**AC servo motor for machine-tool feed axes**

**Who and why**
- Builders of milling machines and lathes need a motor that turns a feed screw directly, holds a vertical slide when power fails, and reports speed and position to their drive.
- We plan 6,000 a year.

**Performance**
- 4.5 N m at standstill, 4.0 N m at 3,000 rpm, 13.5 N m peak for 5 s.
- 595 N across the shaft at the middle of its end, for 20,000 h at 3,000 rpm.
- Hold at least 8 N m with power off.
- Unpowered torque ripple below 0.1 N m.

**Mounting and room**
- Flange with the spigot and hole circle of IEC 60072 FF115: 95 j6, four 9 mm holes on a 115 mm circle, screws fitted from the motor's side.
- Shaft end 19 k6 x 40 mm, 6 x 6 x 32 mm key, M6 centre thread.
- At most 385 mm behind the flange, 130 mm wide, 185 mm high, and 65 mm below the shaft's axis.
- At most 12.5 kg.

**Drive and cables (existing)**
- 200 V DC link, six poles, block currents: 10.4 A continuous, 31 A for 5 s. About 162 V between phases at 3,000 rpm.
- 24 V for the holding function.
- The drive reads a three-phase speed voltage (40 V a phase at 3,000 rpm), three 15 V commutation signals 120 electrical degrees apart, a winding over-temperature signal, and 2,500 lines a turn at 5 V.
- Power cable by M20 gland; signals by 12-pin M23; encoder by 10-pin MIL-C-5015, shell 18.

**Environment and service**
- IP64, coolant spray and chips, 40 °C air. No air or coolant line at the axis.
- The encoder must be replaceable on the machine without disturbing the commutation.

**Making**
- We are a motor maker with our own winding shop. Coils are wound by hand, so few coils matter.
- Our largest stamping press is 45 t.

---

**Torque from a closed body**

Nothing cools this motor but its own skin, so I start with heat and torque density. A closed motor without a fan can carry roughly 10 kPa of shear on its rotor. With a rotor 58 mm over the magnets and 80 mm long, 4.5 N m asks for 4.5 / (2π x 0.029² x 0.08) = 10.6 kPa. I take that size. A fan would buy torque, but it would need length behind the encoder and would breathe coolant mist and chips.

The drive feeds blocks of current, so the voltage should have a flat top. Six poles of surface magnets, each covering 55 of 60 degrees, with full-pitch coils, give that. Eighteen slots and one layer need only nine coils, which suits hand winding; two layers would double the count. The tachogenerator adds nine small coils. Samarium-cobalt tiles 3 mm thick give an estimated 0.68 T in the gap. Ordinary ferrite, with a remanence of about 0.4 T, can't pass that however thick it is. The stack would grow to 80 x 0.68 / 0.4 = 136 mm, and the motor to about 405 mm behind the flange, past the 385 mm limit.

With 27 turns a coil, two phases in series have 324 conductors: 324 x 0.68 T x 0.08 m x 9.27 m/s = about 163 V at 3,000 rpm. That leaves some 37 V of the 200 V link to drive current. It also means 163 / 314 = 0.52 N m/A, so standstill torque takes 8.7 A of the 10.4 A, and the peak takes 26 A of the 31 A if the iron stays linear.

Straight magnet rows would cog against eighteen slots every 20 degrees. I split the magnets into four rows, stepped by 5 degrees, so that their pulls largely cancel. Skewing the stator instead would slant the slots and make hand winding harder. Small nibs on the rotor sheets set the step. Two kinds of sheet, each used both ways up, serve all four rows.

The flux in the stator alternates at 150 Hz, so its sheets are electrical steel M400-50A, 0.5 mm thick and coated. Plain DC01 has about a third of the resistivity and so three times the eddy loss. In the rotor the flux is steady, and DC01 serves.

**Holding stator and rotor when hot**

The housing is an aluminium 6063 extrusion, 115 mm square and 163 mm long, bored for the stack. A die-cast barrel would need draft: 1.5 degrees over 163 mm is up to 4.3 mm on the radius to be turned away. The extrusion has none, and brings the four tie-rod channels with it.

The stack is shrunk in with 0.1 mm. Aluminium grows faster than steel, and 0.1 / (105 x 11e-6) = 87 K above room temperature uses up that fit. I therefore also bond the stack with retaining compound. At peak torque the bond sees only 257 N over 26,000 mm², about 0.01 MPa. A dowel guides a notch in the stack as it is lowered in.

The rotor sheets press on a straight knurl on the C45 shaft, and a tab in each sits in a groove. At 3,000 rpm a 13 g tile pulls with about 35 N, or 0.07 MPa on its 500 mm² of glue, which bears several MPa even hot; a glass-fibre bandage goes over all of them. That leaves 0.5 mm of air.

**The neck, the brake and the side load**

The fixing screws come from the motor's side, so the front shield needs a neck between its 102 mm flange and the 115 mm body. There are 24 mm between the back of the flange and the tips of the tie rods, enough for an M8 x 16 hexagon screw, 21.3 mm over its head.

The neck's hollow is too narrow for the winding heads, which are 97 mm across, so the brake starts there, right behind the bearing. Behind the rotor it would take 29 mm, and the heads could move forward by at most 19 mm in return. I buy a 24 V permanent-magnet brake that holds 9 N m. Its pilot clamps the front bearing's outer ring, and its hub runs inside the winding heads. Its leads cross the stator in a duct, through a notch in the back of the stack.

The side load acts 40 mm ahead of the front bearing's middle, and the bearings stand 195 mm apart. The front one carries 595 x 235 / 195 = 717 N, the rear one 122 N. A 6204 with a rating of 12.7 kN then lasts (12,700 / 717)³ million turns, about 31,000 h. The 6203 at the rear slides against a wave spring, which takes up the difference in expansion. Nominal bending at the front circlip's groove, 19 mm across, is 19,700 N mm / 673 mm³ = 29 MPa. The drive key sees 1,420 N at peak on about 65 mm², 22 MPa. Both are low for these steels: even with a notch factor of 4 the groove sees 117 MPa, against roughly 250 MPa for C45 in rotating bending, and a steel key bears about 100 MPa.

**Three signals behind the rear bearing**

One steel hub carries six magnets for the tachogenerator and a six-pole ring for the Hall sensors. Three sensors 40 degrees apart give the 120 electrical degrees, on a board with slots for timing. They are soldered to its front face, 2.4 mm from the ring, and stand 1.1 mm high. Over the 1.3 mm that is left they should see about 40 mT, and they switch at 4 mT. On the rear face, 4 mm away, they would get less than half of that field. The encoder is a bought hollow-shaft unit on a stub screwed into the shaft. The stub's hexagon also clamps the hub and the rear bearing's inner ring.

I could put the encoder on a longer shaft inside the rear shield, but then every change would open the sensor space. Instead an adapter plate covers that space, but for a hole round the stub, and carries the encoder under its own cover. The plate keeps four screws of its own when the cover comes off. A flexure of 0.3 mm spring steel holds the encoder's body; at an estimated 95 N/mm, a run-out of 0.05 mm puts about 5 N on its bearings.

The terminal box sits on the rear shield, so the leads rise straight into it. Over the middle of the motor it would need a hole through the housing's bore and the stack's fit.

**Making 6,000 a year**

Dies pay at this number. The shields, box, lid, adapter and encoder cover are die-cast in A380 with draft, and only fits, joint faces, seats, holes and threads are machined. The front shield needs four slides on its diagonals for the screw bays. The stator sheet, at 960,000 a year, runs in a progressive die: about 1.2 m of edge x 0.5 mm x 450 MPa is 28 t, inside the 45 t press. Shaft, hub, stub and balance rings are turned. Four gaskets are cut from nitrile sheet. Box, adapter and encoder cover close metal to metal on 0.8 mm lands, so their screws don't depend on rubber.

**Order of assembly**

The wound, varnished stator goes into the warm housing. The rotor is built up with its brake, front bearing and front shield, and enters from the front; the brake's plug finds its socket blind. The rear shield and tie rods close the frame. Then come the hub, stub, tachogenerator and Hall board, which is timed against the motor's voltage. The box, adapter, encoder and cover follow. To change an encoder, the fitter takes off the cover, the plug, the stub's nut and the flexure's screws. The Hall board stays untouched behind the plate. A loop in the encoder's cable lets the cover come clear first.

**Check against the brief**

The model that follows still lacks a brake that is chosen for its widest gap, as I ask below, and it can't be released without one.

- 4.5 N m at standstill: 8.7 A, within the drive's current; temperature to be tested.
- 4.0 N m at 3,000 rpm: to be tested. I estimate 105 W of loss; over 0.17 m² at 12.5 W/m²K that is a 49 K rise. In 40 °C air the skin then reaches 89 °C; the model names no temperature rating for the encoder, so its maker must confirm one before release.
- 13.5 N m peak: 26 A before saturation, against 31 A; to be tested.
- Side load: met on bearing fatigue, 31,000 h against 20,000 h. Grease life is to be worked out at the bearing's temperature before release, and tested.
- Holding: missed until the brake is chosen for its widest gap. The one drawn is rated 9 N m against 8, but nothing shows that it closes and holds at 0.55 mm. The one chosen is to be tested with the shaft pushed rearward.
- Ripple: estimated 0.05 N m against 0.1 for the motor's own magnets; to be tested. The tachogenerator's magnets aren't stepped, and their cogging against its eighteen slots has still to be worked out and added.
- Room: met with the brake as drawn. 349 mm behind the flange, 117 mm wide over the rating plate's screws, 166 mm high, 57.5 mm below the axis, against 385, 130, 185 and 65 mm.
- Mass: met with that same brake. I planned 10 kg; the pieces add up to about 11.2 kg, against 12.5.
- Flange, shaft end and cable entries: met as drawn, with a 95 mm spigot, four 9 mm holes on 115 mm, a 19 x 40 mm end with its 32 mm key and M6 thread, an M20 power entry, a 12-pin M23 and a 10-pin shell 18.
- Drive signals: provided. The Hall sensors' switching across their gap, the tachogenerator's 40 V and the motor's 163 V, against 162 V asked, are to be tested.
- IP64: to be tested. The joints have gaskets, O-rings, sealing washers or thread sealant, and the shaft has a lip seal. The dowel's hole through the housing relies on its press fit.
- Encoder change: met.

The weak spots are mine. Thrust toward the rear takes up the front bearing's play, an estimated 0.2 mm, and opens the brake's air gap from at most 0.35 to 0.55 mm. A vertical slide could then drop on someone, so the brake must be one whose maker guarantees that it closes and holds 8 N m at the widest gap; a stronger one must stay 80 mm across to fit the front shield, and may add at most 36 mm and 1.3 kg to the motor. The released brake adds 24 x 0.7 = 17 W of heat all the time. And a hot stator relies on its bond, so that bond needs a proper cure.

design.py (build123d, millimetres) builds the pieces and their assembly, and ends with product, the parts list, where each made piece names the folder of its shop programs. Its other words: bodies: what moves as one, the first standing still; joins: how the copies of a body hold; joints: a tree, each at 0 in the pose drawn; cables: drawn only; order: each copy with the way it comes from, and how far; show: about six seconds of the product at work; stands: false if it is held, hung or bolted down; mounted: what a wall, door or bench holds; carries: the load of its use; yearly: how many are made in a year; spec: the ratings, loads, sizes and flows of such a product; drives: what moves each axis; tools: tool points with their payload. Part 1 of 3:

FILE: design.py
"""Six-pole AC servo motor with holding brake, tachogenerator, Hall sensors and encoder."""
import math

from build123d import *

# Pieces on the shaft's axis are built along their own z, which points to the rear; their y points up.
# A name that ends in _X is a station behind the flange face; one that ends in _UP is a height above the axis.

# Shop sizes
STOCK, CHAMFER, POINT_ANGLE = 0.5, 0.5, 140
DRAFT, PIN_DRAFT, CAST_R, SMALL_CAST_R, CORED_LEAD = 1.5, 2.5, 1, 0.6, 9
PITCH = {2.5: 0.45, 3: 0.5, 4: 0.7, 5: 0.8, 6: 1, 8: 1.25, 10: 1, 16: 1.5, 20: 1.5, 25: 1.5}
CLEARANCE = {2.5: 2.9, 3: 3.4, 4: 4.5, 5: 5.5, 8: 9}
GASKET_T, GASKET_GAP = 1, 0.8  # free and clamped
GASKET_W = 3  # the strips of the box's gasket
LAND_D, LAND_PLAY = {4: 7, 5: 10.5}, 0.3  # lands round the screws stand through the gaskets, so that the joints close metal to metal
GLUE_GAP, PRESS_FIT, SLIP_FIT = 0.03, 0.04, 0.04

# Body
BODY, CORNER_D, CORNER_R = 115, 146, 12
AXIS_HEIGHT = BODY / 2
ROD_CIRCLE, ROD_L, ROD_X, ROD_SEAT = 130, 230, 32, 46
HOUSING_X, HOUSING_L = 45, 163
REAR_X, REAR_L = HOUSING_X + HOUSING_L, 67
REGISTER_L, LEAD_IN = 7, 1.5
ORING_CORD, GROOVE_W, GROOVE_DEPTH, GROOVE_AT = 1.5, 2, 1.15, 2.5

# Front shield: flange to IEC 60072, FF115
FLANGE, FLANGE_T, FLANGE_CORNER_D = 102, 7.5, 136
SPIGOT_D, SPIGOT_H, FIXING_CIRCLE = 95, 3, 115
RECESS_D, RECESS_FLOOR, WEB_T = 89, 6, 4
HUB_D, HUB_FACE, SHAFT_HOLE_D = 39, 1, 23
RECESS_RIBS, RECESS_RIB_W = 8, 3.5
NECK_FRONT, NECK_REAR = 46, 48.5  # from the axis to the slanted faces
FLANGE_FILLET, PLATE_FILLET, NECK_FILLET = 2.5, 6, 2
PLATE_X, NUT_SEAT_R, SLIDE_DRAFT = 38, 60, 1
NECK_RIB_W, NECK_RIB_X = 4.5, 9
FRONT_BOSS_D, SCREW_BOSS_D, BRAKE_CIRCLE = 54, 9, 56
ROOM_D, ROOM_FLATS = 93, 84
SEAL_D, SEAL_W, SEAL_X, RELIEF_D = 30, 7, 3, 41  # DIN 3760 A 20x30x7

# Bearings: bore, outside, width, inner ring's outside
FRONT_BEARING, FRONT_BEARING_X = (20, 47, 14, 28.6), 13  # 6204
REAR_BEARING, REAR_BEARING_X = (17, 40, 12, 24.4), REAR_X + 1  # 6203
WAVE_OD, WAVE_ID, WAVE_T, WAVE_GAP, WAVE_PRELOAD, WAVES = 39.6, 33, 0.46, 2, 0.4, 3

# Holding brake: its magnet stays clear of the shield's boss, so that its pilot clamps the front bearing's outer ring
BRAKE_D, BRAKE_L, BRAKE_BORE, BRAKE_PILOT, BRAKE_GAP, BRAKE_THREAD = 80, 22, 39, 2.3, 0.3, 9
BRAKE_X, BOSS_GAP = FRONT_BEARING_X + FRONT_BEARING[2] + BRAKE_PILOT, 0.3
FRONT_BOSS_X = BRAKE_X - BOSS_GAP
ARMATURE_X, ARMATURE_T, BRAKE_HUB_D = BRAKE_X + BRAKE_L + BRAKE_GAP, 4, 40
BRAKE_HUB_X, SEALING_WASHERS = ARMATURE_X + 1, {4: (7.2, 4.1), 5: (9, 5.7)}
# The shim is picked from 0.2 to 0.8 for an air gap of 0.25 to 0.35 with the shaft pushed forward, and the gap is felt before the shield goes on.
SHIM_D, SHIM_T = 35, 0.5  # DIN 988
HUB_SPRING, HUB_SPRING_GAP = (32, 25.5, 0.4), 1.5  # outside, bore, thickness; it keeps hub, shim and circlip against the groove's front flank
BRAKE_PLUG, BRAKE_PLUG_X, BRAKE_NOSE, BRAKE_NOSE_UP = (10, 6.5, 11), 39, (7, 3.5, 9), 44.7  # across, high, long
BRAKE_SOCKET, BRAKE_SOCKET_UP, PLUG_PLAY = (10, 9.6, 8), 46.6, 0.1

# Stator housing
HOUSING_WALL, EXTRUDED_BORE, FRONT_BORE, STATOR_D, ROD_TUBE_D = 3, 103, 104, 105, 11
ROD_CHANNEL_D = 6  # left as extruded, and so wider than a drilled clearance hole
RATING_L, RATING_H, RATING_T, RATING_SCREWS = 73, 26, 0.5, 65
RATING_X, RATING_UP, RATING_THREAD = 85.5, 23.5, 5

# Stator and rotor
POLES, SLOTS, SHEET_T, SHEETS = 6, 18, 0.5, 160
STACK_X, STACK_L, SHRINK_FIT, RING_FIT = 88, SHEETS * SHEET_T, 0.1, 0.09
MOTOR = dict(outside=STATOR_D + SHRINK_FIT, bore=60, mouth=2.4, tip=1, wedge=0.8, tooth=5.2, root=44.5, corner=3,
             length=STACK_L, liner=0.25, neck=2.5, tier=8, tape=0.25, leg=40, head=48.5)
NOTCH_W, NOTCH_DEPTH, LINER_CUFF, TAPE_FROM = 5.4, 3.7, 2, 6
DUCT_W, DUCT_H, DUCT_WALL, DUCT_UP, DUCT_END_X = 4.8, 2.6, 0.4, 50.1, 188
# The dowel goes in first, flush with the housing, and guides the lower notch as the stack is lowered; the bond carries the torque.
NOTCH_DOWEL, NOTCH_DOWEL_X, DOWEL_FIT = (5, 8), STACK_X + STACK_L - 5, 0.03
CORE_D, MAGNET_T, MAGNET_ARC, TILES, BANDAGE_T = 52, 3, 55, 4, 0.5
# The rows of tiles are stepped over one slot pitch, which leaves 1 % of the rated torque as cogging.
SKEWS = [(row - (TILES - 1) / 2) * 360 / SLOTS / TILES for row in range(TILES)]
CORE_HOLE_D, CORE_HOLE_CIRCLE, NIB_W, NIB_H = 5, 39, 2, 0.8
RING_W, RING_D, TAB_H, TAB_PLAY = 5, CORE_D + 2 * MAGNET_T, 2, 0.04
THERMISTOR_D, THERMISTOR_L, THERMISTOR_SUNK, THERMISTOR_LEAD_R, LEAD_R = 3, 7, 4.5, 50.1, 36.5
SENSED = (0, 2, 1)  # which coil of each phase has a thermistor

# Rear shield
SIDE_PLUG_X, SIDE_PLUG_UP, SIDE_PLUG_D, SIDE_PLUG_H, SIDE_PLUG_M, SIDE_PLUG_BORE = 224, -10, 14, 2, 10, 15
REAR_WALL, REAR_WEB, REAR_BOSS_D, REAR_BOSS_L, LIP_HOLE_D = 5, 4, 48, 18.5, 27
REAR_DRAFT, COLUMN_D, POST_W, POST_IN, POST_OUT, RIB_T = 1.2, 10, 7, 34, 44, 3
WINDOW_W, WINDOW_H, WINDOW_R, WINDOW_UP, REGISTER_BORE, PAD_T = 32, 14, 6, 36.5, 96, 7
GROMMET_LIP, GROMMET_WALL = 1.2, 1.4
TRAY_SCREWS, TRAY_BOSS_D, TRAY_THREAD, TRAY_CORED = [(side * 31, -49) for side in (1, -1)], 10.6, 10, 35

# Tachogenerator and Hall sensors
TACHO_SHEETS, TACHO_X, TACHO_SEAT_D = 20, 236, 72
TACHO = dict(outside=TACHO_SEAT_D - 0.06, bore=42, mouth=1.6, tip=0.8, wedge=0.2, tooth=3.8, root=29.5, corner=1.5,
             length=TACHO_SHEETS * SHEET_T, liner=GLUE_GAP, neck=0.8, tier=2.3, tape=0, leg=27.5, head=33)
TACHO_DOWEL, TACHO_DOWEL_AT, TACHO_NOTCH_D = (3, 16), (0, -36.5), 3.2  # the dowel clocks the tachogenerator to the motor
TACHO_HUB_X, TACHO_HUB_L, TACHO_HUB_D, TACHO_NOSE_D, TACHO_NOSE_L = REAR_BEARING_X + REAR_BEARING[2], 38.5, 36, 24, 14
TACHO_MAGNET_T, TACHO_MAGNET_L = 2.5, 12
HALL_RING_OD, HALL_RING_ID, HALL_RING_T = 41, 30, 4
CLAW_X, CLAW_CIRCLE, CLAW_D, CLAW_T, PILLAR_L, PILLAR_FLATS, PILLAR_THREAD = TACHO_X + TACHO["length"], 78, 9, 1.9, 14, 5.5, 8
HEEL_R, CLAW_RELIEF = 41.3, 0.5
BOARD_X, BOARD_T, BOARD_D, BOARD_HOLE_D, BOARD_EAR_D, BOARD_SLOT_ARC = CLAW_X + CLAW_T + PILLAR_L, 1.6, 72, 26, 14, 6
PILLAR, PILLAR_TAPPED = (3, PILLAR_FLATS, PILLAR_L, PILLAR_THREAD, PILLAR_THREAD + 1), 7
# With the middle sensor at the top, the signals change where the voltages between the phases pass zero; the slots trim that by 3 degrees either way.
SENSOR_R, SENSOR_STEP, SENSOR_SIZE = 18, 120 / (POLES / 2), (2.9, 1.3, 1.1)  # SOT-23
SENSOR_ANGLES = [90 + k * SENSOR_STEP for k in (-1, 0, 1)]
SOCKETS = {"Hall": (11, 90), "Tacho": (4, 180), "Thermistor": (2, 0)}  # ways, angle on the board
SOCKET_R, SOCKET_PITCH, SOCKET_L, SOCKET_H, SOCKET_WALL = 21.6, 2, 9.4, 6.4, 0.8  # Molex DuraClik, side entry
PLUG_R, PLUG_L = SOCKET_R + 3, 9.5

# Shaft: end to DIN 748, 19 k6 x 40, with the same oversize as the bearing seats; keyways to DIN 6885; circlip grooves to DIN 471
END_D, END_L, KEY_ANGLE = 19, 40, 118
BRAKE_SEAT_D, COLLAR_D, CORE_SEAT_D, REAR_STEP_D, TACHO_SEAT = 25, 33, 28, 22, 15
COLLAR_X, SHAFT_END_X, BEARING_FIT = 74.5, 258, 0.01
# Under the rotor's stack the seat has a straight knurl, DIN 82 RAA, whose crests stand half a pitch over its diameter and grip the punched bores.
KNURL_PITCH = 0.5  # its teeth are not drawn
FRONT_RING_BORE, REAR_RING_BORE = 30, CORE_SEAT_D + PRESS_FIT - RING_FIT  # the front ring passes over the knurl to a step of its own
CLIP_T, CLIP_GROOVE = 1.2, 1.3
CLIPS = {"front": (FRONT_BEARING_X - CLIP_T, FRONT_BEARING[0], 19), "brake": (BRAKE_HUB_X - SHIM_T - CLIP_T, BRAKE_SEAT_D, 23.9)}  # loaded (front) flank, shaft, groove
KEYS = {"end": (6, 6, 32, -20, END_D, 3.5), "brake": (8, 7, 18, 63, BRAKE_SEAT_D, 4),  # width, height, length, middle, shaft, keyway's depth
        "tacho": (5, 5, 10, 228, TACHO_SEAT, 3), "core": (5, 4, 93, 131.5, CORE_SEAT_D, 2.2)}  # the last is the groove for the laminations' tabs
CENTRE_M, CENTRE_DEPTH, CENTRE_CONE = 6, 17, 8
TAIL_M, TAIL_DEPTH, PILOT_D, PILOT_DEPTH = 10, 18, 11, 7  # M10 x 1 and the pilot for the stub shaft

# Terminal box, built upright about the middle of its base; entries to EN 60423
BOX_X, BOX_L, BOX_W, BOX_H, BOX_FLARE, BOX_R, BOX_WALL = 246.5, 65, 78, 37, 4, 4, 3
BOX_Z = BODY + GASKET_GAP
ENTRY_HEIGHT, ENTRY_SPACING, FRONT_PAD_W, SIDE_PAD_W, PAD_PROUD = 18.5, 32, 63, 27, 0.3
SIGNAL_M, FRONT_M, SIDE_M, PLUG_THREAD, ENTRY_DEPTH = 20, 25, 16, 6, 10
POWER_M = 20  # the power cable enters by the far wall, where a spanner has room
SIGNAL_D, SIGNAL_L, SIGNAL_FLATS, SIGNAL_BORE, SIGNAL_THREAD = 30, 24, 25, 21, 8
BARREL_FLATS, BARREL_FLAT_L, BARREL_FLAT_ANGLE, INSERT_D = 27, 7.5, 40, 16
LID_H, LID_RECESS, LID_WALL, LID_SCREWS, LID_THREAD = 6.5, 3, 2.5, (55, 68), 8
BOX_SCREWS = [(u, v) for u in (-19, 9) for v in (-24, 24)]
OPENING, OPENING_AT = (18, 36), -12
TERMINAL_AT, TERMINAL_HEIGHT, TERMINAL_SIZE, STUD_L = 11.5, 9, (25, 50, 7), 10
PHASE_STUDS, BRAKE_STUDS = [(4.5, v) for v in (-17, 0, 17)], [(18.5, v) for v in (-8.5, 8.5)]
TERMINAL_SCREWS, TERMINAL_THREAD = [(18.5, v) for v in (-20, 20)], 6
EARTH_AT, EARTH_PILLAR = (-8, -24), (4, 7, 10, 12, 8)  # thread, flats, height, male and female length
BOX_HOLES = [*BOX_SCREWS, EARTH_AT]
SPOT_DEPTH, BOX_SPOT_D, LID_SPOT_D = 0.3, 10, 8.2  # bare seats under the washers
LUG_T, LUG_REACH, LUG_BARREL_R, LUG_TURN = 0.8, 11, 1.8, (-35, 0, 35)

# Encoder and its housing
ADAPTER_X, ADAPTER_L, ADAPTER_COLLAR = REAR_X + REAR_L + GASKET_GAP, 12, 4
ADAPTER_FLOOR, ADAPTER_RIM, ADAPTER_LIP_D, ADAPTER_LIP_H, ADAPTER_HOLE_D = 3.5, 4.5, 107.2, 3.5, 25
TRAY_SEAT, TRAY_SPOT_D = ADAPTER_COLLAR + ADAPTER_FLOOR - SPOT_DEPTH, 8
HOOD_UP, HOOD_CHAMFER, HOOD_SLOPE = 95, 18, 2.5
COVER_X, COVER_L, COVER_TOP_L, COVER_STEP_UP = ADAPTER_X + ADAPTER_L + GASKET_GAP, 60, 53, 47
COVER_WALL, COVER_DRAFT, COVER_EDGE_R, COVER_EAR_T, COVER_NOTCH, COVER_BELLY = 3, 0.8, 1.9, 8, (40, 36), 52.5
HOOD_SCREW, HOOD_SCREW_SEAT, HOOD_SCREW_POCKET = (43.5, 80.5), 47, 12
HOOD_COLUMN, RECEPTACLE_PAD = 15, 6
RECEPTACLE_X, RECEPTACLE_UP, RECEPTACLE_D, RECEPTACLE_H = 312.5, 92, 28.6, 16.5  # MIL-C-5015 shell 18
RECEPTACLE_FLANGE, RECEPTACLE_T, RECEPTACLE_SCREWS, RECEPTACLE_HOLE, RECEPTACLE_TAIL = 35, 2.5, 27, 25, 10
FEET_X, FLEXURE_T, FLEXURE_BEND, FLEXURE_OD, FLEXURE_ID, LEG_W = ADAPTER_X + ADAPTER_L, 0.3, 1.2, 56, 40, 20
OUTER_LEG, OUTER_LEG_L, FOOT_SCREW, FOOT_END, FOOT_HOLE_D = 32.5, 8, 38, 42.5, 4.2
INNER_LEG, INNER_LEG_L, LEG_SCREW, LEG_SCREW_SPACING = 30, 16, 12, 10
FLEXURE_X = FEET_X + OUTER_LEG_L
ENCODER_X, ENCODER_D, ENCODER_L, ENCODER_BORE, ENCODER_THREAD, ENCODER_SOCKET_X = FLEXURE_X + 1.8, 58, 32, 10, 7, 322
HOLLOW_X, HOLLOW_L, HOLLOW_D = ENCODER_X - 1, ENCODER_L + 2, 15
# The stub is tightened to 20 N m by its hexagon, and the encoder's nut to 8 N m against a key in the stub's tip.
STUB_X, STUB_END_X, STUB_FLATS, STUB_HEXAGON_L, STUB_D, STUB_M = TACHO_HUB_X + TACHO_HUB_L, 343.5, 19.05, 25, 14, 8
STUB_TIP, STUB_KEY, STUB_KEY_DEPTH, STUB_KEY_DRILL, STUB_CONE = 18.5, 4, 4.5, (4.1, 6.5), 5.4


# ---------------------------------------------------------------- outlines and cutters

def tan(degrees):
    return math.tan(math.radians(degrees))


def polar(r, degrees):
    return r * math.cos(math.radians(degrees)), r * math.sin(math.radians(degrees))


def corners(circle):
    """Four places on the diagonals, the upper two first."""
    return [polar(circle / 2, 45 + 90 * k) for k in range(4)]


def section(*points):
    """Half section of (radius, z) points, to revolve about z."""
    with BuildSketch(Plane.XZ) as half:
        Polygon(*points, align=None)
    return half.sketch


def at_level(sketch, z):
    return sketch.moved(Pos(0, 0, z))


def tap_hole(d, depth):
    """Cutter for a blind thread that enters at the origin and runs to -z, drilled three pitches deeper."""
    core, drilled = (d - PITCH[d]) / 2, depth + 3 * PITCH[d]
    with BuildPart() as cutter:
        revolve(section((0, 0), (d / 2, 0), (d / 2, -depth), (core, -depth), (core, -drilled), (0, -drilled - core / tan(POINT_ANGLE / 2))), Axis.Z)
    return cutter.part


def dowel_hole(d, depth):
    """Cutter for a blind reamed hole that enters at the origin and runs to -z."""
    reamed, drilled, floor = (d - DOWEL_FIT) / 2, (d - 0.2) / 2, depth + 1
    with BuildPart() as cutter:
        revolve(section((0, 0), (reamed, 0), (reamed, -depth), (drilled, -depth), (drilled, -floor), (0, -floor - drilled / tan(POINT_ANGLE / 2))), Axis.Z)
    return cutter.part


def centre_cone(d):
    """Cutter for a 60 degree centre that is d across at the origin and runs to -z."""
    with BuildPart() as cutter:
        revolve(section((0, 0), (d / 2, 0), (0, -d / 2 / tan(30))), Axis.Z)
    return cutter.part


def core_pins(places, d, root, tip, draft):
    """Pins of a die, d across at z = tip, that grow toward z = root."""
    with BuildPart() as pin:
        revolve(section((0, root), (d / 2 + abs(tip - root) * tan(draft), root), (d / 2, tip), (0, tip)), Axis.Z)
    return [pin.part.moved(Pos(at)) for at in places]


def cast_lands(places, thread_d):
    """Lands under a face at z = 0."""
    return core_pins(places, LAND_D[thread_d], 0, -GASKET_GAP, 3 * DRAFT)


def inside_corners(part, *levels):
    """The edges at which walls rise from the flat faces at the given levels of z."""
    found = []
    for face in part.faces().filter_by(Plane.XY):
        z, out = face.center().Z, face.normal_at()
        if any(abs(z - level) < 0.001 for level in levels):
            for edge in face.edges():
                beside = (edge % 0.5).cross(out) * 0.1
                found += [edge] * any(part.is_inside(edge @ 0.5 + out * 0.1 + side * beside) for side in (1, -1))
    return found


def body_outline(inset=0.0):
    with BuildSketch() as outline:
        Rectangle(BODY - 2 * inset, BODY - 2 * inset)
        Circle(CORNER_D / 2 - inset, mode=Mode.INTERSECT)
        fillet(outline.vertices(), CORNER_R - inset)
    return outline.sketch


def hood_outline(inset=0.0, drop=0.0):
    """The body's outline below the axis, and a chamfered hood above it."""
    side, top = BODY / 2 - inset, HOOD_UP - inset - drop
    slant = BODY / 2 + HOOD_UP - HOOD_CHAMFER - inset * math.sqrt(2) - drop / 2
    with BuildSketch() as outline:
        add(body_outline(inset))
        Polygon((-side, 0), (side, 0), (side, slant - side), (slant - top, top), (top - slant, top), (-side, slant - side), align=None)
        fillet([v for v in outline.vertices() if v.Y > BODY / 2], 2)
    return outline.sketch


def register_section(bore, face, way):
    """All that is turned off round a register that stands on the face at z = face and points along way."""
    r = (bore - SLIP_FIT) / 2
    steps = [(BODY, 0), (r, 0), (r, GROOVE_AT), (r - GROOVE_DEPTH, GROOVE_AT), (r - GROOVE_DEPTH, GROOVE_AT + GROOVE_W), (r, GROOVE_AT + GROOVE_W),
             (r, REGISTER_L - CHAMFER), (r - CHAMFER, REGISTER_L), (ROOM_FLATS / 2, REGISTER_L), (ROOM_FLATS / 2, REGISTER_L + 1), (BODY, REGISTER_L + 1)]
    return section(*[(x, face + way * z) for x, z in steps])


# ---------------------------------------------------------------- front shield

BRAKE_SCREWS = [polar(BRAKE_CIRCLE / 2, 90 * k) for k in range(4)]


def plate_front(reach):
    """The plate's front face has draft along the diagonals, and is flat under the nuts."""
    return PLATE_X - max(NUT_SEAT_R - reach, 0) * tan(SLIDE_DRAFT)


def neck_blend():
    """The blend from one flat of the neck into the plate, which falls away to both sides."""
    toe = FLANGE / 2 + NECK_FILLET
    root = plate_front(toe / math.sqrt(2)) + 0.02
    with BuildSketch(Plane.XZ) as cove:
        Polygon((FLANGE / 2 - 1, root - NECK_FILLET), (toe, root - NECK_FILLET), (toe, root + 1), (FLANGE / 2 - 1, root + 1), align=None)
        with Locations((toe, root - NECK_FILLET)):
            Circle(NECK_FILLET, mode=Mode.SUBTRACT)
    with BuildPart() as blend:
        for side in (1, -1):
            extrude(cove.sketch, amount=FLANGE / 3, dir=(0, side, tan(SLIDE_DRAFT) / math.sqrt(2)))
    return blend.part


def flange_and_neck():
    far = FLANGE_CORNER_D / 2 + 1
    with BuildPart() as neck:
        with BuildSketch(Plane.XY.offset(-STOCK)):
            Rectangle(FLANGE, FLANGE)
            Circle(FLANGE_CORNER_D / 2, mode=Mode.INTERSECT)
        extrude(amount=PLATE_X + 2 * STOCK)
        with PolarLocations(0, 4):
            add(neck_blend())
        with BuildSketch(*[Plane.XZ.rotated((0, 0, 45 + 90 * k)) for k in range(4)]) as bays:
            Polygon((NECK_FRONT, FLANGE_T + (far - NECK_FRONT) * tan(SLIDE_DRAFT)), (far, FLANGE_T), (far, PLATE_X + 1), (NUT_SEAT_R, PLATE_X + 1),
                    (NUT_SEAT_R, PLATE_X), (NECK_REAR, plate_front(NECK_REAR)), align=None)
            fillet(bays.vertices().sort_by(Axis.X)[0], FLANGE_FILLET)
            fillet(bays.vertices().sort_by_distance((NECK_REAR, PLATE_X, 0))[0], PLATE_FILLET)
        extrude(amount=FLANGE / 2, both=True, mode=Mode.SUBTRACT)
    return neck.part


def front_shield_casting():
    floor, end, boss_end = RECESS_FLOOR + WEB_T, HOUSING_X + REGISTER_L + STOCK, FRONT_BOSS_X + STOCK
    diagonals = [Plane.XZ.rotated((0, 0, 45 + 90 * k)) for k in range(4)]
    with BuildPart() as casting:
        extrude(at_level(body_outline(), plate_front(0)), amount=HOUSING_X + STOCK - plate_front(0))
        with BuildSketch(*diagonals):
            Polygon((0, 0), (BODY, 0), (BODY, PLATE_X), (NUT_SEAT_R, PLATE_X), (0, plate_front(0)), align=None)
        extrude(amount=BODY, both=True, mode=Mode.SUBTRACT)
        add(flange_and_neck())
        with BuildSketch(*[Plane.XZ.rotated((0, 0, 90 * k)) for k in range(4)]):  # ribs from the flange up to the body
            Polygon((FLANGE / 2, NECK_RIB_X), (BODY / 2, PLATE_X - 1), (BODY / 2, PLATE_X + 1), (FLANGE / 2, PLATE_X + 1), align=None)
        extrude(amount=NECK_RIB_W / 2, both=True)
        with BuildSketch(Plane.XY.offset(-STOCK)):  # spigot
            Circle(SPIGOT_D / 2 + STOCK + 0.1)
        extrude(amount=-SPIGOT_H, taper=DRAFT)
        with BuildSketch(Plane.XY.offset(HOUSING_X + STOCK)):  # register
            Circle(FRONT_BORE / 2 + STOCK + 0.1)
        extrude(amount=REGISTER_L, taper=DRAFT)
        # ribbed recess round the hub
        lean, hub_face = tan(2 * DRAFT), HUB_FACE - STOCK
        revolve(section((0, -SPIGOT_H - STOCK), (RECESS_D / 2, -SPIGOT_H - STOCK), (RECESS_D / 2 - (RECESS_FLOOR + SPIGOT_H) * lean, RECESS_FLOOR - 1),
                        (RECESS_D / 2 - 1.5, RECESS_FLOOR), (HUB_D / 2 + 1.3, RECESS_FLOOR), (HUB_D / 2 + RECESS_FLOOR * lean, RECESS_FLOOR - 1),
                        (HUB_D / 2, hub_face), (0, hub_face)), Axis.Z, mode=Mode.SUBTRACT)
        with BuildSketch(Plane.XY.offset(RECESS_FLOOR)):
            with PolarLocations((RECESS_D + HUB_D) / 4, RECESS_RIBS, 180 / RECESS_RIBS):
                Rectangle((RECESS_D - HUB_D) / 2 + 2, RECESS_RIB_W)
        extrude(amount=HUB_FACE + STOCK - RECESS_FLOOR, taper=2 * DRAFT)
        # room for the brake
        for z in (floor, end):
            with BuildSketch(Plane.XY.offset(z)) as room:
                grow = (z - floor) * tan(DRAFT)
                Circle(ROOM_D / 2 + grow)
                Rectangle(ROOM_FLATS + 2 * grow, ROOM_FLATS + 2 * grow, rotation=45, mode=Mode.INTERSECT)
        loft(ruled=True, mode=Mode.SUBTRACT)
        add(core_pins([(0, 0)], REGISTER_BORE, end, PLATE_X + WEB_T, 2 * DRAFT), mode=Mode.SUBTRACT)
        with BuildSketch(Plane.XY.offset(floor)):
            Circle(FRONT_BOSS_D / 2 + STOCK)
        extrude(amount=boss_end - floor, taper=DRAFT)
        with BuildSketch(Plane.XY.offset(floor)):
            with PolarLocations(BRAKE_CIRCLE / 2, 4):
                Circle(SCREW_BOSS_D / 2 + STOCK)
        extrude(amount=boss_end - floor, taper=DRAFT)
        with BuildSketch(Plane.XY.offset(floor)):
            with PolarLocations((ROOM_D + BRAKE_CIRCLE) / 4 + 2, 4):
                Rectangle((ROOM_D - BRAKE_CIRCLE) / 2, RIB_T + 1)
        extrude(amount=FRONT_BOSS_X - 2 - floor, taper=DRAFT)
        fillet(inside_corners(casting.part, RECESS_FLOOR, floor, HOUSING_X + STOCK), CAST_R)
        fillet(inside_corners(casting.part, PLATE_X + WEB_T), SMALL_CAST_R)
        # cored bores
        bores = [(SHAFT_HOLE_D, hub_face, SEAL_X + STOCK), (SEAL_D, SEAL_X + STOCK, floor + STOCK), (RELIEF_D, floor + STOCK, FRONT_BEARING_X + STOCK),
                 (FRONT_BEARING[1], FRONT_BEARING_X + STOCK, boss_end)]
        steps = [p for d, z0, z1 in bores for p in ((d / 2 - 0.3 - (z1 - z0) * tan(DRAFT), z0), (d / 2 - 0.3, z1))]
        revolve(section((0, hub_face), *steps, (0, boss_end)), Axis.Z, mode=Mode.SUBTRACT)
        for root, way in ((RECESS_FLOOR, 1), (boss_end, -1)):
            add(core_pins(BRAKE_SCREWS, CLEARANCE[4] - 1, root, root + way * CORED_LEAD, PIN_DRAFT), mode=Mode.SUBTRACT)
    return casting.part


def front_bore_steps():
    """The front shield's bores, (radius, z) from the rear to the hub's face."""
    seat, floor = FRONT_BEARING[1] / 2, RECESS_FLOOR + WEB_T
    return [(seat + CHAMFER, FRONT_BOSS_X), (seat, FRONT_BOSS_X - CHAMFER), (seat, FRONT_BEARING_X), (RELIEF_D / 2, FRONT_BEARING_X), (RELIEF_D / 2, floor),
            (SEAL_D / 2 + CHAMFER, floor), (SEAL_D / 2, floor - CHAMFER), (SEAL_D / 2, SEAL_X), (SHAFT_HOLE_D / 2, SEAL_X), (SHAFT_HOLE_D / 2, HUB_FACE)]


def make_front_shield():
    boss, spigot = (BRAKE_CIRCLE + SCREW_BOSS_D) / 2 + 1, SPIGOT_D / 2
    with BuildPart() as shield:
        add(front_shield_casting())
        revolve(section((BODY, 0), (spigot, 0), (spigot, CHAMFER - SPIGOT_H), (spigot - CHAMFER, -SPIGOT_H), (HUB_D / 2 + 1, -SPIGOT_H), (HUB_D / 2 + 1, HUB_FACE),
                        (0, HUB_FACE), (0, -SPIGOT_H - 1), (BODY, -SPIGOT_H - 1)), Axis.Z, mode=Mode.SUBTRACT)
        revolve(register_section(FRONT_BORE, HOUSING_X, 1), Axis.Z, mode=Mode.SUBTRACT)
        revolve(section((0, FRONT_BOSS_X + 1), (boss, FRONT_BOSS_X + 1), (boss, FRONT_BOSS_X), *front_bore_steps(), (0, HUB_FACE)), Axis.Z, mode=Mode.SUBTRACT)
        with Locations(*[Plane((*at, 0), z_dir=(0, 0, -1)) for at in corners(FIXING_CIRCLE)]):
            CounterSinkHole(CLEARANCE[8] / 2, CLEARANCE[8] / 2 + CHAMFER, FLANGE_T + 1, 90)
        with BuildSketch(Plane.XY.offset(HOUSING_X)):
            with Locations(*corners(ROD_CIRCLE)):
                Circle(CLEARANCE[5] / 2)
        extrude(amount=PLATE_X - HOUSING_X, mode=Mode.SUBTRACT)
        with Locations(*BRAKE_SCREWS):
            Hole(CLEARANCE[4] / 2)
    return shield.part


# ---------------------------------------------------------------- stator housing

def housing_profile():
    """The extruded section: a round tube in a square one, with a channel for each tie rod."""
    with BuildSketch() as voids:
        add(body_outline(HOUSING_WALL))
        Circle(STATOR_D / 2 + HOUSING_WALL, mode=Mode.SUBTRACT)
        with PolarLocations(ROD_CIRCLE / 2, 4, 45):
            Circle(ROD_TUBE_D / 2, mode=Mode.SUBTRACT)
            Rectangle(2 * ROD_TUBE_D, 2 * HOUSING_WALL, mode=Mode.SUBTRACT)
        fillet(voids.vertices().filter_by(lambda v: min(abs(v.X), abs(v.Y)) < BODY / 4), 1.5)
    with BuildSketch() as profile:
        add(body_outline())
        add(voids.sketch, mode=Mode.SUBTRACT)
        Circle(EXTRUDED_BORE / 2, mode=Mode.SUBTRACT)
        with Locations(*corners(ROD_CIRCLE)):
            Circle(ROD_CHANNEL_D / 2, mode=Mode.SUBTRACT)
    return profile.sketch


def housing_bore_steps():
    """(radius, z) from the rear: the stator's seat ends on a shoulder."""
    shoulder, flare = STACK_X - HOUSING_X, LEAD_IN * tan(20)
    return [(STATOR_D / 2 + flare, HOUSING_L), (STATOR_D / 2, HOUSING_L - LEAD_IN), (STATOR_D / 2, shoulder), (FRONT_BORE / 2, shoulder),
            (FRONT_BORE / 2, LEAD_IN), (FRONT_BORE / 2 + flare, 0)]


RATING_HOLES = [RATING_X + side * RATING_SCREWS / 2 for side in (-1, 1)]
NOTCH_DOWEL_SEAT = Plane((0, -BODY / 2, NOTCH_DOWEL_X - HOUSING_X), z_dir=(0, 1, 0))


def make_housing():
    with BuildPart() as housing:
        extrude(housing_profile(), amount=HOUSING_L)
        revolve(section((0, HOUSING_L), *housing_bore_steps(), (0, 0)), Axis.Z, mode=Mode.SUBTRACT)
        with Locations(*[Plane((-BODY / 2, RATING_UP, x - HOUSING_X), z_dir=(-1, 0, 0)) for x in RATING_HOLES]):
            add(tap_hole(2.5, RATING_THREAD), mode=Mode.SUBTRACT)
        with Locations(NOTCH_DOWEL_SEAT):
            Cylinder((NOTCH_DOWEL[0] - DOWEL_FIT) / 2, NOTCH_DOWEL[1], align=(Align.CENTER, Align.CENTER, Align.MIN), mode=Mode.SUBTRACT)
    return housing.part


def make_rating_plate():
    with BuildPart() as plate:
        with BuildSketch():
            RectangleRounded(RATING_L, RATING_H, 0.5)
            with GridLocations(RATING_SCREWS, 0, 2, 1):
                Circle(CLEARANCE[2.5] / 2, mode=Mode.SUBTRACT)
        extrude(amount=RATING_T)
    return plate.part


# ---------------------------------------------------------------- wound stators of motor and tachogenerator

def slot_outline(stator, start, end, inset=0.0, corner=0.0):
    """Part of the slot that lies along +x, between parallel teeth."""
    half_pitch = math.radians(180 / SLOTS)

    def half_width(x):
        return x * math.tan(half_pitch) - (stator["tooth"] / 2 + inset) / math.cos(half_pitch)

    with BuildSketch() as slot:
        Polygon((start, -half_width(start)), (end, -half_width(end)), (end, half_width(end)), (start, half_width(start)), align=None)
        if corner:
            fillet(slot.vertices().group_by(Axis.X)[-1], corner)
    return slot.sketch


def slot_start(stator):
    return stator["bore"] / 2 + stator["tip"]


def stator_outline(stator):
    with BuildSketch() as outline:
        Circle(stator["outside"] / 2)
        Circle(stator["bore"] / 2, mode=Mode.SUBTRACT)
        with PolarLocations(0, SLOTS):
            add(slot_outline(stator, slot_start(stator), stator["root"], corner=stator["corner"]), mode=Mode.SUBTRACT)
        with PolarLocations(stator["bore"] / 2, SLOTS):
            Rectangle(3 * stator["tip"], stator["mouth"], mode=Mode.SUBTRACT)
    return outline.sketch


def make_stator_lamination():
    with BuildPart() as lamination:
        with BuildSketch():
            add(stator_outline(MOTOR))
            with PolarLocations(STATOR_D / 2, 2, 90):  # the lower notch takes the dowel; the upper one carries the duct for the brake's leads
                RectangleRounded(2 * NOTCH_DEPTH, NOTCH_W, 0.5, mode=Mode.SUBTRACT)
        extrude(amount=SHEET_T)
    return lamination.part


def make_tacho_lamination():
    with BuildPart() as lamination:
        with BuildSketch():
            add(stator_outline(TACHO))
            with Locations(TACHO_DOWEL_AT):
                Circle(TACHO_NOTCH_D / 2, mode=Mode.SUBTRACT)
        extrude(amount=SHEET_T)
    return lamination.part


def coil_side(stator):
    liner = stator["liner"]
    return slot_outline(stator, slot_start(stator) + stator["wedge"], stator["root"] - liner, liner, stator["corner"] - liner)


def make_slot_liner():
    with BuildPart() as liner:
        with BuildSketch(Plane.XY.offset(-LINER_CUFF)):
            add(slot_outline(MOTOR, slot_start(MOTOR) + MOTOR["wedge"], MOTOR["root"], corner=MOTOR["corner"]))
            add(coil_side(MOTOR), mode=Mode.SUBTRACT)
        extrude(amount=STACK_L + 2 * LINER_CUFF)
    return liner.part


def make_slot_wedge():
    with BuildPart() as wedge:
        extrude(at_level(slot_outline(MOTOR, slot_start(MOTOR), slot_start(MOTOR) + MOTOR["wedge"]), -LINER_CUFF), amount=STACK_L + 2 * LINER_CUFF)
    return wedge.part


def head_top(stator, tier):
    """How far a tier of the winding head stands off the stack."""
    return stator["neck"] + (tier + 1) * stator["tier"]


def head_thickness(stator):
    return stator["tier"] - 2 * stator["tape"] - 0.1


def head_middle(stator, tier):
    return head_top(stator, tier) - head_thickness(stator) / 2


def thermistor_seat(phase):
    """The floor of the bed that the turns leave for a thermistor, at the end of a coil's rear head; z points outward."""
    way = (*polar(1, 360 / POLES), 0)
    return Plane((*polar(MOTOR["head"] - THERMISTOR_SUNK, 360 / POLES), STACK_L + head_middle(MOTOR, 2 - phase)), x_dir=(0, 0, 1), z_dir=way)


def make_coil(stator, phase):
    """A full-pitch coil. The three phases cross in three tiers, in the opposite order at the two ends."""
    # Its turns are drawn as one bundle
    span, start, thick = 360 / POLES, slot_start(stator) + stator["wedge"], head_thickness(stator)
    leg = slot_outline(stator, start, stator["leg"] - 0.5, stator["liner"], stator["corner"] / 2)
    band, band_w = (stator["leg"] + stator["head"]) / 2, stator["head"] - stator["leg"]
    with BuildSketch() as head:
        with BuildLine(mode=Mode.PRIVATE) as arc:
            CenterArc((0, 0), band, 0, span)
        SlotArc(arc.edge(), band_w)
        with PolarLocations(0, 2, 0, span, endpoint=True):
            add(slot_outline(stator, start, band, stator["liner"], stator["corner"] / 2))
    with BuildPart() as coil:
        for face, way, tier in ((0, -1, phase), (stator["length"], 1, 2 - phase)):
            top = face + way * head_top(stator, tier)
            extrude(at_level(head.sketch, top), amount=-way * thick)
            with BuildSketch(Plane.XY.offset(top)):
                with PolarLocations(0, 2, 0, span, endpoint=True):
                    add(leg)
            extrude(amount=face - top)
        with BuildSketch():
            with PolarLocations(0, 2, 0, span, endpoint=True):
                add(coil_side(stator))
        extrude(amount=stator["length"])
        if stator is MOTOR:
            with Locations(thermistor_seat(phase)):
                Cylinder(THERMISTOR_D / 2 + GLUE_GAP, THERMISTOR_L, align=(Align.CENTER, Align.CENTER, Align.MIN), mode=Mode.SUBTRACT)
    return coil.part


def make_head_tape():
    """Parts one phase from the next, wherever their heads cross."""
    wide, thick, tape = MOTOR["head"] - MOTOR["leg"], head_thickness(MOTOR), MOTOR["tape"]
    with BuildPart() as wrap:
        with BuildSketch(Plane.XZ.rotated((0, 0, TAPE_FROM))):
            with Locations((MOTOR["leg"] + wide / 2, 0)):
                Rectangle(wide + 2 * tape, thick + 2 * tape)
                Rectangle(wide, thick, mode=Mode.SUBTRACT)
        revolve(axis=Axis.Z, revolution_arc=360 / POLES - 2 * TAPE_FROM)
    return wrap.part


def make_thermistor():
    with BuildPart() as bead:
        Cylinder(THERMISTOR_D / 2, THERMISTOR_L, align=(Align.CENTER, Align.CENTER, Align.MIN))
        fillet(bead.edges().filter_by(GeomType.CIRCLE), 0.4)
    return bead.part


HEAD_FRONT_X = STACK_X - head_top(MOTOR, 2) - MOTOR["tape"]


def make_lead_duct():
    with BuildPart() as duct:
        with BuildSketch():
            RectangleRounded(DUCT_W, DUCT_H, 1)
            RectangleRounded(DUCT_W - 2 * DUCT_WALL, DUCT_H - 2 * DUCT_WALL, 1 - DUCT_WALL, mode=Mode.SUBTRACT)
        extrude(amount=DUCT_END_X - HEAD_FRONT_X)
    return duct.part


# ---------------------------------------------------------------- rotor

def shaft_steps():
    """(diameter, from, to) of the shaft, front to rear."""
    front, rear, core = FRONT_BEARING_X + FRONT_BEARING[2], REAR_BEARING_X + REAR_BEARING[2] - CHAMFER, STACK_X + STACK_L + RING_W + 2
    collar, ring = STACK_X - RING_W, STACK_X - CHAMFER
    return [(END_D + BEARING_FIT, -END_L, 0), (FRONT_BEARING[0] + BEARING_FIT, 0, front), (BRAKE_SEAT_D - 0.02, front, COLLAR_X), (COLLAR_D, COLLAR_X, collar),
            (FRONT_RING_BORE + RING_FIT, collar, ring), (CORE_SEAT_D + PRESS_FIT, ring, core), (REAR_STEP_D, core, REAR_BEARING_X),
            (REAR_BEARING[0] + BEARING_FIT, REAR_BEARING_X, rear), (TACHO_SEAT - SLIP_FIT, rear, SHAFT_END_X)]


def stepped(steps):
    """(radius, z) along a stepped shaft, with a chamfer on each outer corner."""
    points = []
    for k, (d, z0, z1) in enumerate(steps):
        before, after = steps[k - 1][0] if k else 0, steps[k + 1][0] if k + 1 < len(steps) else 0
        c0, c1 = min(CHAMFER, (d - before) / 4), min(CHAMFER, (d - after) / 4)
        points += [(d / 2 - c0, z0), (d / 2, z0 + c0)] if c0 > 0 else [(d / 2, z0)]
        points += [(d / 2, z1 - c1), (d / 2 - c1, z1)] if c1 > 0 else [(d / 2, z1)]
    return points


def key_seat(name):
    """The floor of a keyway: z points out of the shaft, along its x."""
    width, height, length, middle, shaft, depth = KEYS[name]
    return Plane((shaft / 2 - depth, 0, middle), x_dir=(0, 0, 1), z_dir=(1, 0, 0))


def make_shaft():
    with BuildPart() as shaft:
        revolve(section((0, -END_L), *stepped(shaft_steps()), (0, SHAFT_END_X)), Axis.Z)
        for flank, _, groove in CLIPS.values():
            revolve(section((groove / 2, flank), (COLLAR_D, flank), (COLLAR_D, flank + CLIP_GROOVE), (groove / 2, flank + CLIP_GROOVE)), Axis.Z, mode=Mode.SUBTRACT)
        for name, (width, height, length, *_) in KEYS.items():
            with BuildSketch(key_seat(name)):
                SlotOverall(length, width)
            extrude(amount=height, mode=Mode.SUBTRACT)
        with Locations(Plane((0, 0, -END_L), z_dir=(0, 0, -1))):
            add([tap_hole(CENTRE_M, CENTRE_DEPTH), centre_cone(CENTRE_CONE)], mode=Mode.SUBTRACT)
        with Locations((0, 0, SHAFT_END_X)):  # thread and pilot for the stub shaft
            add([tap_hole(TAIL_M, TAIL_DEPTH), centre_cone(PILOT_D + 2 * CHAMFER)], mode=Mode.SUBTRACT)
            Cylinder(PILOT_D / 2, PILOT_DEPTH, align=(Align.CENTER, Align.CENTER, Align.MAX), mode=Mode.SUBTRACT)
    return shaft.part


def make_key(name):
    width, height, length, *_ = KEYS[name]
    with BuildPart() as key:
        with BuildSketch():
            SlotOverall(length, width)
        extrude(amount=height)
        chamfer(key.edges().group_by(Axis.Z)[-1], 0.3)
    return key.part


def keyway_top(name):
    """From the axis to the roof of the keyway in a hub."""
    width, height, length, middle, shaft, depth = KEYS[name]
    return shaft / 2 - depth + height + 0.3


def make_circlip(name):
    _, shaft, groove = CLIPS[name]
    with BuildPart() as clip:
        with BuildSketch():
            with Locations((0.5, 0)):
                Circle(groove / 2 + 2.2)
            with Locations((-groove / 2 - 1.5, 0)):
                RectangleRounded(5, 9, 1.5)
            Circle(groove / 2, mode=Mode.SUBTRACT)
            with Locations((-groove / 2, 0)):
                Rectangle(shaft / 2, 1, mode=Mode.SUBTRACT)
            with Locations((-groove / 2 - 2, 2.4), (-groove / 2 - 2, -2.4)):
                Circle(1, mode=Mode.SUBTRACT)
        extrude(amount=CLIP_T)
    return clip.part


def make_rotor_lamination(skew):
    """Its nibs stand off the tab by the skew of its row; turned over, it serves the row with the opposite skew."""
    with BuildPart() as lamination:
        with BuildSketch():
            Circle(CORE_D / 2)
            with PolarLocations(CORE_D / 2, POLES, 180 / POLES + skew):  # nibs space the magnets
                Rectangle(2 * NIB_H, NIB_W)
            Circle(CORE_SEAT_D / 2, mode=Mode.SUBTRACT)
            with Locations((CORE_SEAT_D / 2, 0)):  # the tab drives the shaft, and keeps a pole's middle in line with its keyways
                Rectangle(2 * TAB_H, KEYS["core"][0] - TAB_PLAY)
            with PolarLocations(CORE_HOLE_CIRCLE / 2, POLES):
                Circle(CORE_HOLE_D / 2, mode=Mode.SUBTRACT)
        extrude(amount=SHEET_T)
    return lamination.part


def make_magnet(core_d, thick, length):
    with BuildPart() as tile:
        with BuildSketch(Plane.XZ.rotated((0, 0, -MAGNET_ARC / 2))):
            with Locations((core_d / 2 + GLUE_GAP, 0)):
                Rectangle(thick - GLUE_GAP, length, align=Align.MIN)
        revolve(axis=Axis.Z, revolution_arc=MAGNET_ARC)
    return tile.part


def make_ring(outside, bore, width, edge=0.0):
    with BuildPart() as ring:
        with BuildSketch():
            Circle(outside / 2)
            Circle(bore / 2, mode=Mode.SUBTRACT)
        extrude(amount=width)
        if edge:
            chamfer(ring.edges().filter_by(GeomType.CIRCLE), edge)
    return ring.part


def make_balance_ring():
    return make_ring(RING_D, REAR_RING_BORE, RING_W, CHAMFER)


def make_front_balance_ring():
    return make_ring(RING_D, FRONT_RING_BORE, RING_W, CHAMFER)


def tacho_hub_steps():
    ring = TACHO_HUB_L - HALL_RING_T
    return [(TACHO_NOSE_D, 0, TACHO_NOSE_L), (TACHO_HUB_D, TACHO_NOSE_L, ring), (HALL_RING_ID - 2 * GLUE_GAP, ring, TACHO_HUB_L)]


def make_tacho_hub():
    bore = TACHO_SEAT / 2
    with BuildPart() as hub:
        revolve(section((bore + CHAMFER, 0), *stepped(tacho_hub_steps()), (bore + CHAMFER, TACHO_HUB_L), (bore, TACHO_HUB_L - CHAMFER), (bore, CHAMFER)), Axis.Z)
        with BuildSketch():
            Rectangle(keyway_top("tacho"), KEYS["tacho"][0], align=(Align.MIN, Align.CENTER))
        extrude(amount=TACHO_HUB_L, mode=Mode.SUBTRACT)
    return hub.part


def stub_steps():
    """(diameter, from, to) of the stub shaft; its hexagon bears on the tacho hub at z = 0."""
    pilot, seat, nut = SHAFT_END_X - PILOT_DEPTH + 1 - STUB_X, HOLLOW_X - STUB_X, HOLLOW_X + HOLLOW_L - 3 - STUB_X
    return [(TAIL_M, -STUB_TIP, pilot), (PILOT_D - 0.02, pilot, 0), (math.ceil(STUB_FLATS / math.cos(math.radians(30))), 0, STUB_HEXAGON_L), (STUB_D, STUB_HEXAGON_L, seat),
            (ENCODER_BORE - 0.02, seat, nut), (STUB_M, nut, STUB_END_X - STUB_X)]


def stub_reliefs():
    """(diameter, from, to) of the thread reliefs."""
    steps = stub_steps()
    return [(TAIL_M - 1.6, steps[0][2] - 2, steps[0][2]), (STUB_M - 2, steps[-1][1], steps[-1][1] + 2.5)]


def make_stub_shaft():
    steps, (drill, drilled) = stub_steps(), STUB_KEY_DRILL
    tip, end = steps[0][1], steps[-1][2]
    with BuildPart() as stub:
        with BuildSketch(Plane.XY.offset(tip)):
            RegularPolygon(STUB_FLATS / 2, 6, major_radius=False)
        extrude(amount=end - tip)
        revolve(section((0, tip), *stepped(steps), (0, end)), Axis.Z, mode=Mode.INTERSECT)
        for d, z0, z1 in stub_reliefs():
            revolve(section((d / 2, z0), (STUB_D, z0), (STUB_D, z1), (d / 2, z1)), Axis.Z, mode=Mode.SUBTRACT)
        revolve(section((0, end), (drill / 2, end), (drill / 2, end - drilled), (0, end - drilled - drill / 2 / tan(POINT_ANGLE / 2))), Axis.Z, mode=Mode.SUBTRACT)
        with Locations((0, 0, end)):
            add(centre_cone(STUB_CONE), mode=Mode.SUBTRACT)
        with BuildSketch(Plane.XY.offset(end)):  # socket for the key that holds it
            RegularPolygon((STUB_KEY + SLIP_FIT) / 2, 6, major_radius=False)
        extrude(amount=-STUB_KEY_DEPTH, mode=Mode.SUBTRACT)
    return stub.part


# ---------------------------------------------------------------- rear shield

def rear_room(z):
    """The rear shield's inside at z, with a column in each corner and two bosses for the adapter."""
    grow = (z - REAR_WEB) * tan(REAR_DRAFT)
    with BuildSketch(Plane.XY.offset(z)) as room:
        add(body_outline(REAR_WALL - grow))
        with PolarLocations(ROD_CIRCLE / 2 + COLUMN_D / 2, 4, 45):
            SlotCenterToCenter(COLUMN_D, COLUMN_D + 2 - 2 * grow, mode=Mode.SUBTRACT)
        with Locations(*[(x, y - COLUMN_D / 2) for x, y in TRAY_SCREWS]):
            SlotCenterToCenter(COLUMN_D, TRAY_BOSS_D - 2 * grow, rotation=90, mode=Mode.SUBTRACT)
    return room.sketch

def cable_opening():
    """The way from the rear shield up into the box."""
    with BuildPart() as opening:
        with BuildSketch(Plane((0, BODY / 2, BOX_X + OPENING_AT - REAR_X), x_dir=(0, 0, 1), z_dir=(0, -1, 0))):
            RectangleRounded(*OPENING, 4)
        extrude(amount=PAD_T, taper=2 * DRAFT)
    return opening.part


def column_pins():
    """The columns are hollow: the tie rods pass up to ROD_SEAT, and share the thread behind it with the adapter's screws.
    The two bosses are cored from both ends, with a wall between."""
    end = REAR_L + STOCK
    front = core_pins(corners(ROD_CIRCLE), CLEARANCE[5] + 0.7, -STOCK, ROD_SEAT, 1) + core_pins([(x, y - 1.5) for x, y in TRAY_SCREWS], 5.5, -STOCK, TRAY_CORED, 1)
    return front, core_pins(corners(ROD_CIRCLE), 3.2, end, ROD_SEAT, REAR_DRAFT) + core_pins(TRAY_SCREWS, 2.3, end, REAR_L - TRAY_THREAD, 2)


TACHO_DOWEL_SEAT = Vector(*TACHO_DOWEL_AT, TACHO_X - REAR_X - STOCK)


def rear_shield_casting():
    end, seat, claws = REAR_L + STOCK, TACHO_X - REAR_X + STOCK, CLAW_X - REAR_X + STOCK
    floor, web = REAR_BEARING_X - REAR_X + REAR_BEARING[2] + WAVE_GAP - STOCK, Plane.XY.offset(REAR_WEB)
    with BuildPart() as casting:
        extrude(at_level(body_outline(), -STOCK), amount=end + STOCK)
        with BuildSketch(Plane.XY.offset(-STOCK)):  # register
            Circle(STATOR_D / 2 + STOCK + 0.1)
        extrude(amount=-REGISTER_L, taper=DRAFT)
        with BuildSketch(Plane.XY.offset(-STOCK - REGISTER_L)):
            Circle(REGISTER_BORE / 2)
        extrude(amount=REGISTER_L + STOCK, taper=2 * DRAFT, mode=Mode.SUBTRACT)
        loft([rear_room(REAR_WEB), rear_room(end)], ruled=True, mode=Mode.SUBTRACT)
        with BuildSketch(web):  # bearing boss
            Circle(REAR_BOSS_D / 2 + STOCK)
        extrude(amount=REAR_BOSS_L - REAR_WEB, taper=DRAFT)
        fillet(inside_corners(casting.part, -STOCK, 0, REAR_WEB), CAST_R)
        # posts that carry the tachogenerator's stator, tied to the columns and the boss
        for inner, top, width in ((POST_IN - STOCK, seat, POST_W), (TACHO_SEAT_D / 2 - 1, claws, POST_W + 1.2)):
            with BuildSketch(web):
                with PolarLocations((inner + POST_OUT) / 2 + 0.1 * (top == claws), 4, 45):
                    RectangleRounded(POST_OUT - inner + 0.2 * (top == claws), width, 1.5)
            extrude(amount=top - REAR_WEB, taper=1)
        for inner, outer, top in ((REAR_BOSS_D / 2 - 2, POST_IN + 2, REAR_BOSS_L - 4), (POST_OUT - 3, ROD_CIRCLE / 2 - 2, seat - 4)):
            with BuildSketch(web):
                with PolarLocations((inner + outer) / 2, 4, 45):
                    Rectangle(outer - inner, RIB_T + 0.8)
            extrude(amount=top - REAR_WEB, taper=1)
        add(core_pins([(0, TACHO_DOWEL_AT[1] - STOCK)], POST_W, REAR_WEB, TACHO_DOWEL_SEAT.Z, 1))  # post for the dowel
        # pads under the box's screws and the side plug
        with BuildSketch(web):
            with Locations(*[(v, BODY / 2 - PAD_T / 2 - 1.5) for _, v in BOX_SCREWS[:2]]):
                RectangleRounded(10, PAD_T - 1, 2)
        extrude(amount=BOX_X + BOX_SCREWS[-1][0] + 5 - REAR_X - REAR_WEB, taper=REAR_DRAFT)
        with BuildSketch(web):
            with Locations((PAD_T / 2 + 1 - BODY / 2, SIDE_PLUG_UP)):
                RectangleRounded(PAD_T - 1, SIDE_PLUG_D + 4, 2)
        extrude(amount=SIDE_PLUG_X + SIDE_PLUG_D / 2 + 2 - REAR_X - REAR_WEB, taper=REAR_DRAFT)
        # cored openings
        with BuildSketch(web):
            with Locations((0, WINDOW_UP)):
                RectangleRounded(WINDOW_W, WINDOW_H, WINDOW_R)
        extrude(amount=-REAR_WEB, taper=2 * DRAFT, mode=Mode.SUBTRACT)
        add(cable_opening(), mode=Mode.SUBTRACT)
        for pins in column_pins():
            add(pins, mode=Mode.SUBTRACT)
        bore = REAR_BEARING[1] / 2 - 0.3
        revolve(section((0, 0), (bore, 0), (bore - floor * tan(DRAFT), floor), (LIP_HOLE_D / 2, floor), (LIP_HOLE_D / 2 - 0.2, REAR_BOSS_L), (0, REAR_BOSS_L)), Axis.Z, mode=Mode.SUBTRACT)
    return casting.part


def rear_bore_steps():
    """The floating bearing's seat, (radius, z) from the front."""
    seat, floor = (REAR_BEARING[1] + 0.02) / 2, REAR_BEARING_X - REAR_X + REAR_BEARING[2] + WAVE_GAP
    return [(seat + CHAMFER, 0), (seat, CHAMFER), (seat, floor), (LIP_HOLE_D / 2 - 1, floor)]


def tacho_seat_steps():
    """The seat in the posts, (radius, z) from the rear. Each claw bridges from a heel to the stack, so that it presses on the stack."""
    top, relief, seat = CLAW_X - REAR_X, CLAW_X - REAR_X - CLAW_RELIEF, TACHO_SEAT_D / 2
    return [(POST_OUT + 1, top), (HEEL_R + CLAW_RELIEF, top), (HEEL_R, relief), (seat + CHAMFER, relief), (seat, relief - CHAMFER), (seat, TACHO_X - REAR_X), (POST_IN - 1, TACHO_X - REAR_X)]


SIDE_PLUG_SEAT = Plane((SIDE_PLUG_H - BODY / 2, SIDE_PLUG_UP, SIDE_PLUG_X - REAR_X), x_dir=(0, 1, 0), z_dir=(-1, 0, 0))


def make_rear_shield():
    with BuildPart() as shield:
        add(rear_shield_casting())
        revolve(register_section(STATOR_D, 0, -1), Axis.Z, mode=Mode.SUBTRACT)
        revolve(section((0, 0), *rear_bore_steps(), (0, rear_bore_steps()[-1][1])), Axis.Z, mode=Mode.SUBTRACT)
        revolve(section((0, REAR_L + 1), (BODY, REAR_L + 1), (BODY, REAR_L), (POST_OUT + 1, REAR_L), *tacho_seat_steps(), (0, TACHO_X - REAR_X)), Axis.Z, mode=Mode.SUBTRACT)
        with Locations(*corners(ROD_CIRCLE)):
            Hole(5 / 2)
        with Locations(*[(x, y, CLAW_X - REAR_X - CLAW_RELIEF) for x, y in corners(CLAW_CIRCLE)]):
            add(tap_hole(3, PILLAR_TAPPED), mode=Mode.SUBTRACT)
        with Locations(*[(*at, REAR_L) for at in TRAY_SCREWS]):
            add(tap_hole(4, TRAY_THREAD), mode=Mode.SUBTRACT)
        with Locations(TACHO_DOWEL_SEAT):
            add(dowel_hole(TACHO_DOWEL[0], TACHO_DOWEL[1] / 2), mode=Mode.SUBTRACT)
        with Locations(*[Plane((v, BODY / 2, BOX_X + u - REAR_X), z_dir=(0, 1, 0)) for u, v in BOX_HOLES]):
            Cylinder(2, PAD_T + 2, align=(Align.CENTER, Align.CENTER, Align.MAX), mode=Mode.SUBTRACT)
        with Locations(SIDE_PLUG_SEAT):
            Cylinder(SIDE_PLUG_BORE / 2, SIDE_PLUG_H, align=(Align.CENTER, Align.CENTER, Align.MIN), mode=Mode.SUBTRACT)
            Cylinder(SIDE_PLUG_M / 2, PAD_T, align=(Align.CENTER, Align.CENTER, Align.MAX), mode=Mode.SUBTRACT)
    return shield.part


def make_claw_washer():
    return make_ring(CLAW_D, WASHERS[3][1], CLAW_T)


def board_outline():
    """A ring with four ears; its slots let it turn for timing."""
    with BuildSketch() as outline:
        Circle(BOARD_D / 2)
        with PolarLocations(CLAW_CIRCLE / 2 - 2, 4, 45):
            RectangleRounded(BOARD_EAR_D, BOARD_EAR_D, 3)
        fillet([v for v in outline.vertices() if abs(math.hypot(v.X, v.Y) - BOARD_D / 2) < 0.01 and min(abs(v.X), abs(v.Y)) > 1], 1.5)
        Circle(BOARD_HOLE_D / 2, mode=Mode.SUBTRACT)
        with PolarLocations(CLAW_CIRCLE / 2, 4, 45):
            SlotCenterToCenter(CLAW_CIRCLE / 2 * math.radians(BOARD_SLOT_ARC), CLEARANCE[3], rotation=90, mode=Mode.SUBTRACT)
    return outline.sketch


def make_hall_board():
    with BuildPart() as board:
        extrude(board_outline(), amount=BOARD_T)
    return board.part


# ---------------------------------------------------------------- terminal box

def box_outline(z, inset=0.0):
    less = BOX_FLARE * (1 - z / BOX_H) + inset
    with BuildSketch(Plane.XY.offset(z)) as outline:
        RectangleRounded(BOX_L - 2 * less, BOX_W - 2 * less, BOX_R - inset / 2)
    return outline.sketch


FRONT_PAD, SIDE_PAD = BOX_L / 2 + PAD_PROUD, BOX_W / 2 + PAD_PROUD
ENTRIES = [(Plane((-FRONT_PAD, -ENTRY_SPACING / 2, ENTRY_HEIGHT), x_dir=(0, -1, 0), z_dir=(-1, 0, 0)), SIGNAL_M),
           (Plane((-FRONT_PAD, ENTRY_SPACING / 2, ENTRY_HEIGHT), x_dir=(0, -1, 0), z_dir=(-1, 0, 0)), FRONT_M),
           (Plane((0, -SIDE_PAD, ENTRY_HEIGHT), x_dir=(1, 0, 0), z_dir=(0, -1, 0)), SIDE_M),
           (Plane((0, SIDE_PAD, ENTRY_HEIGHT), x_dir=(-1, 0, 0), z_dir=(0, 1, 0)), POWER_M)]
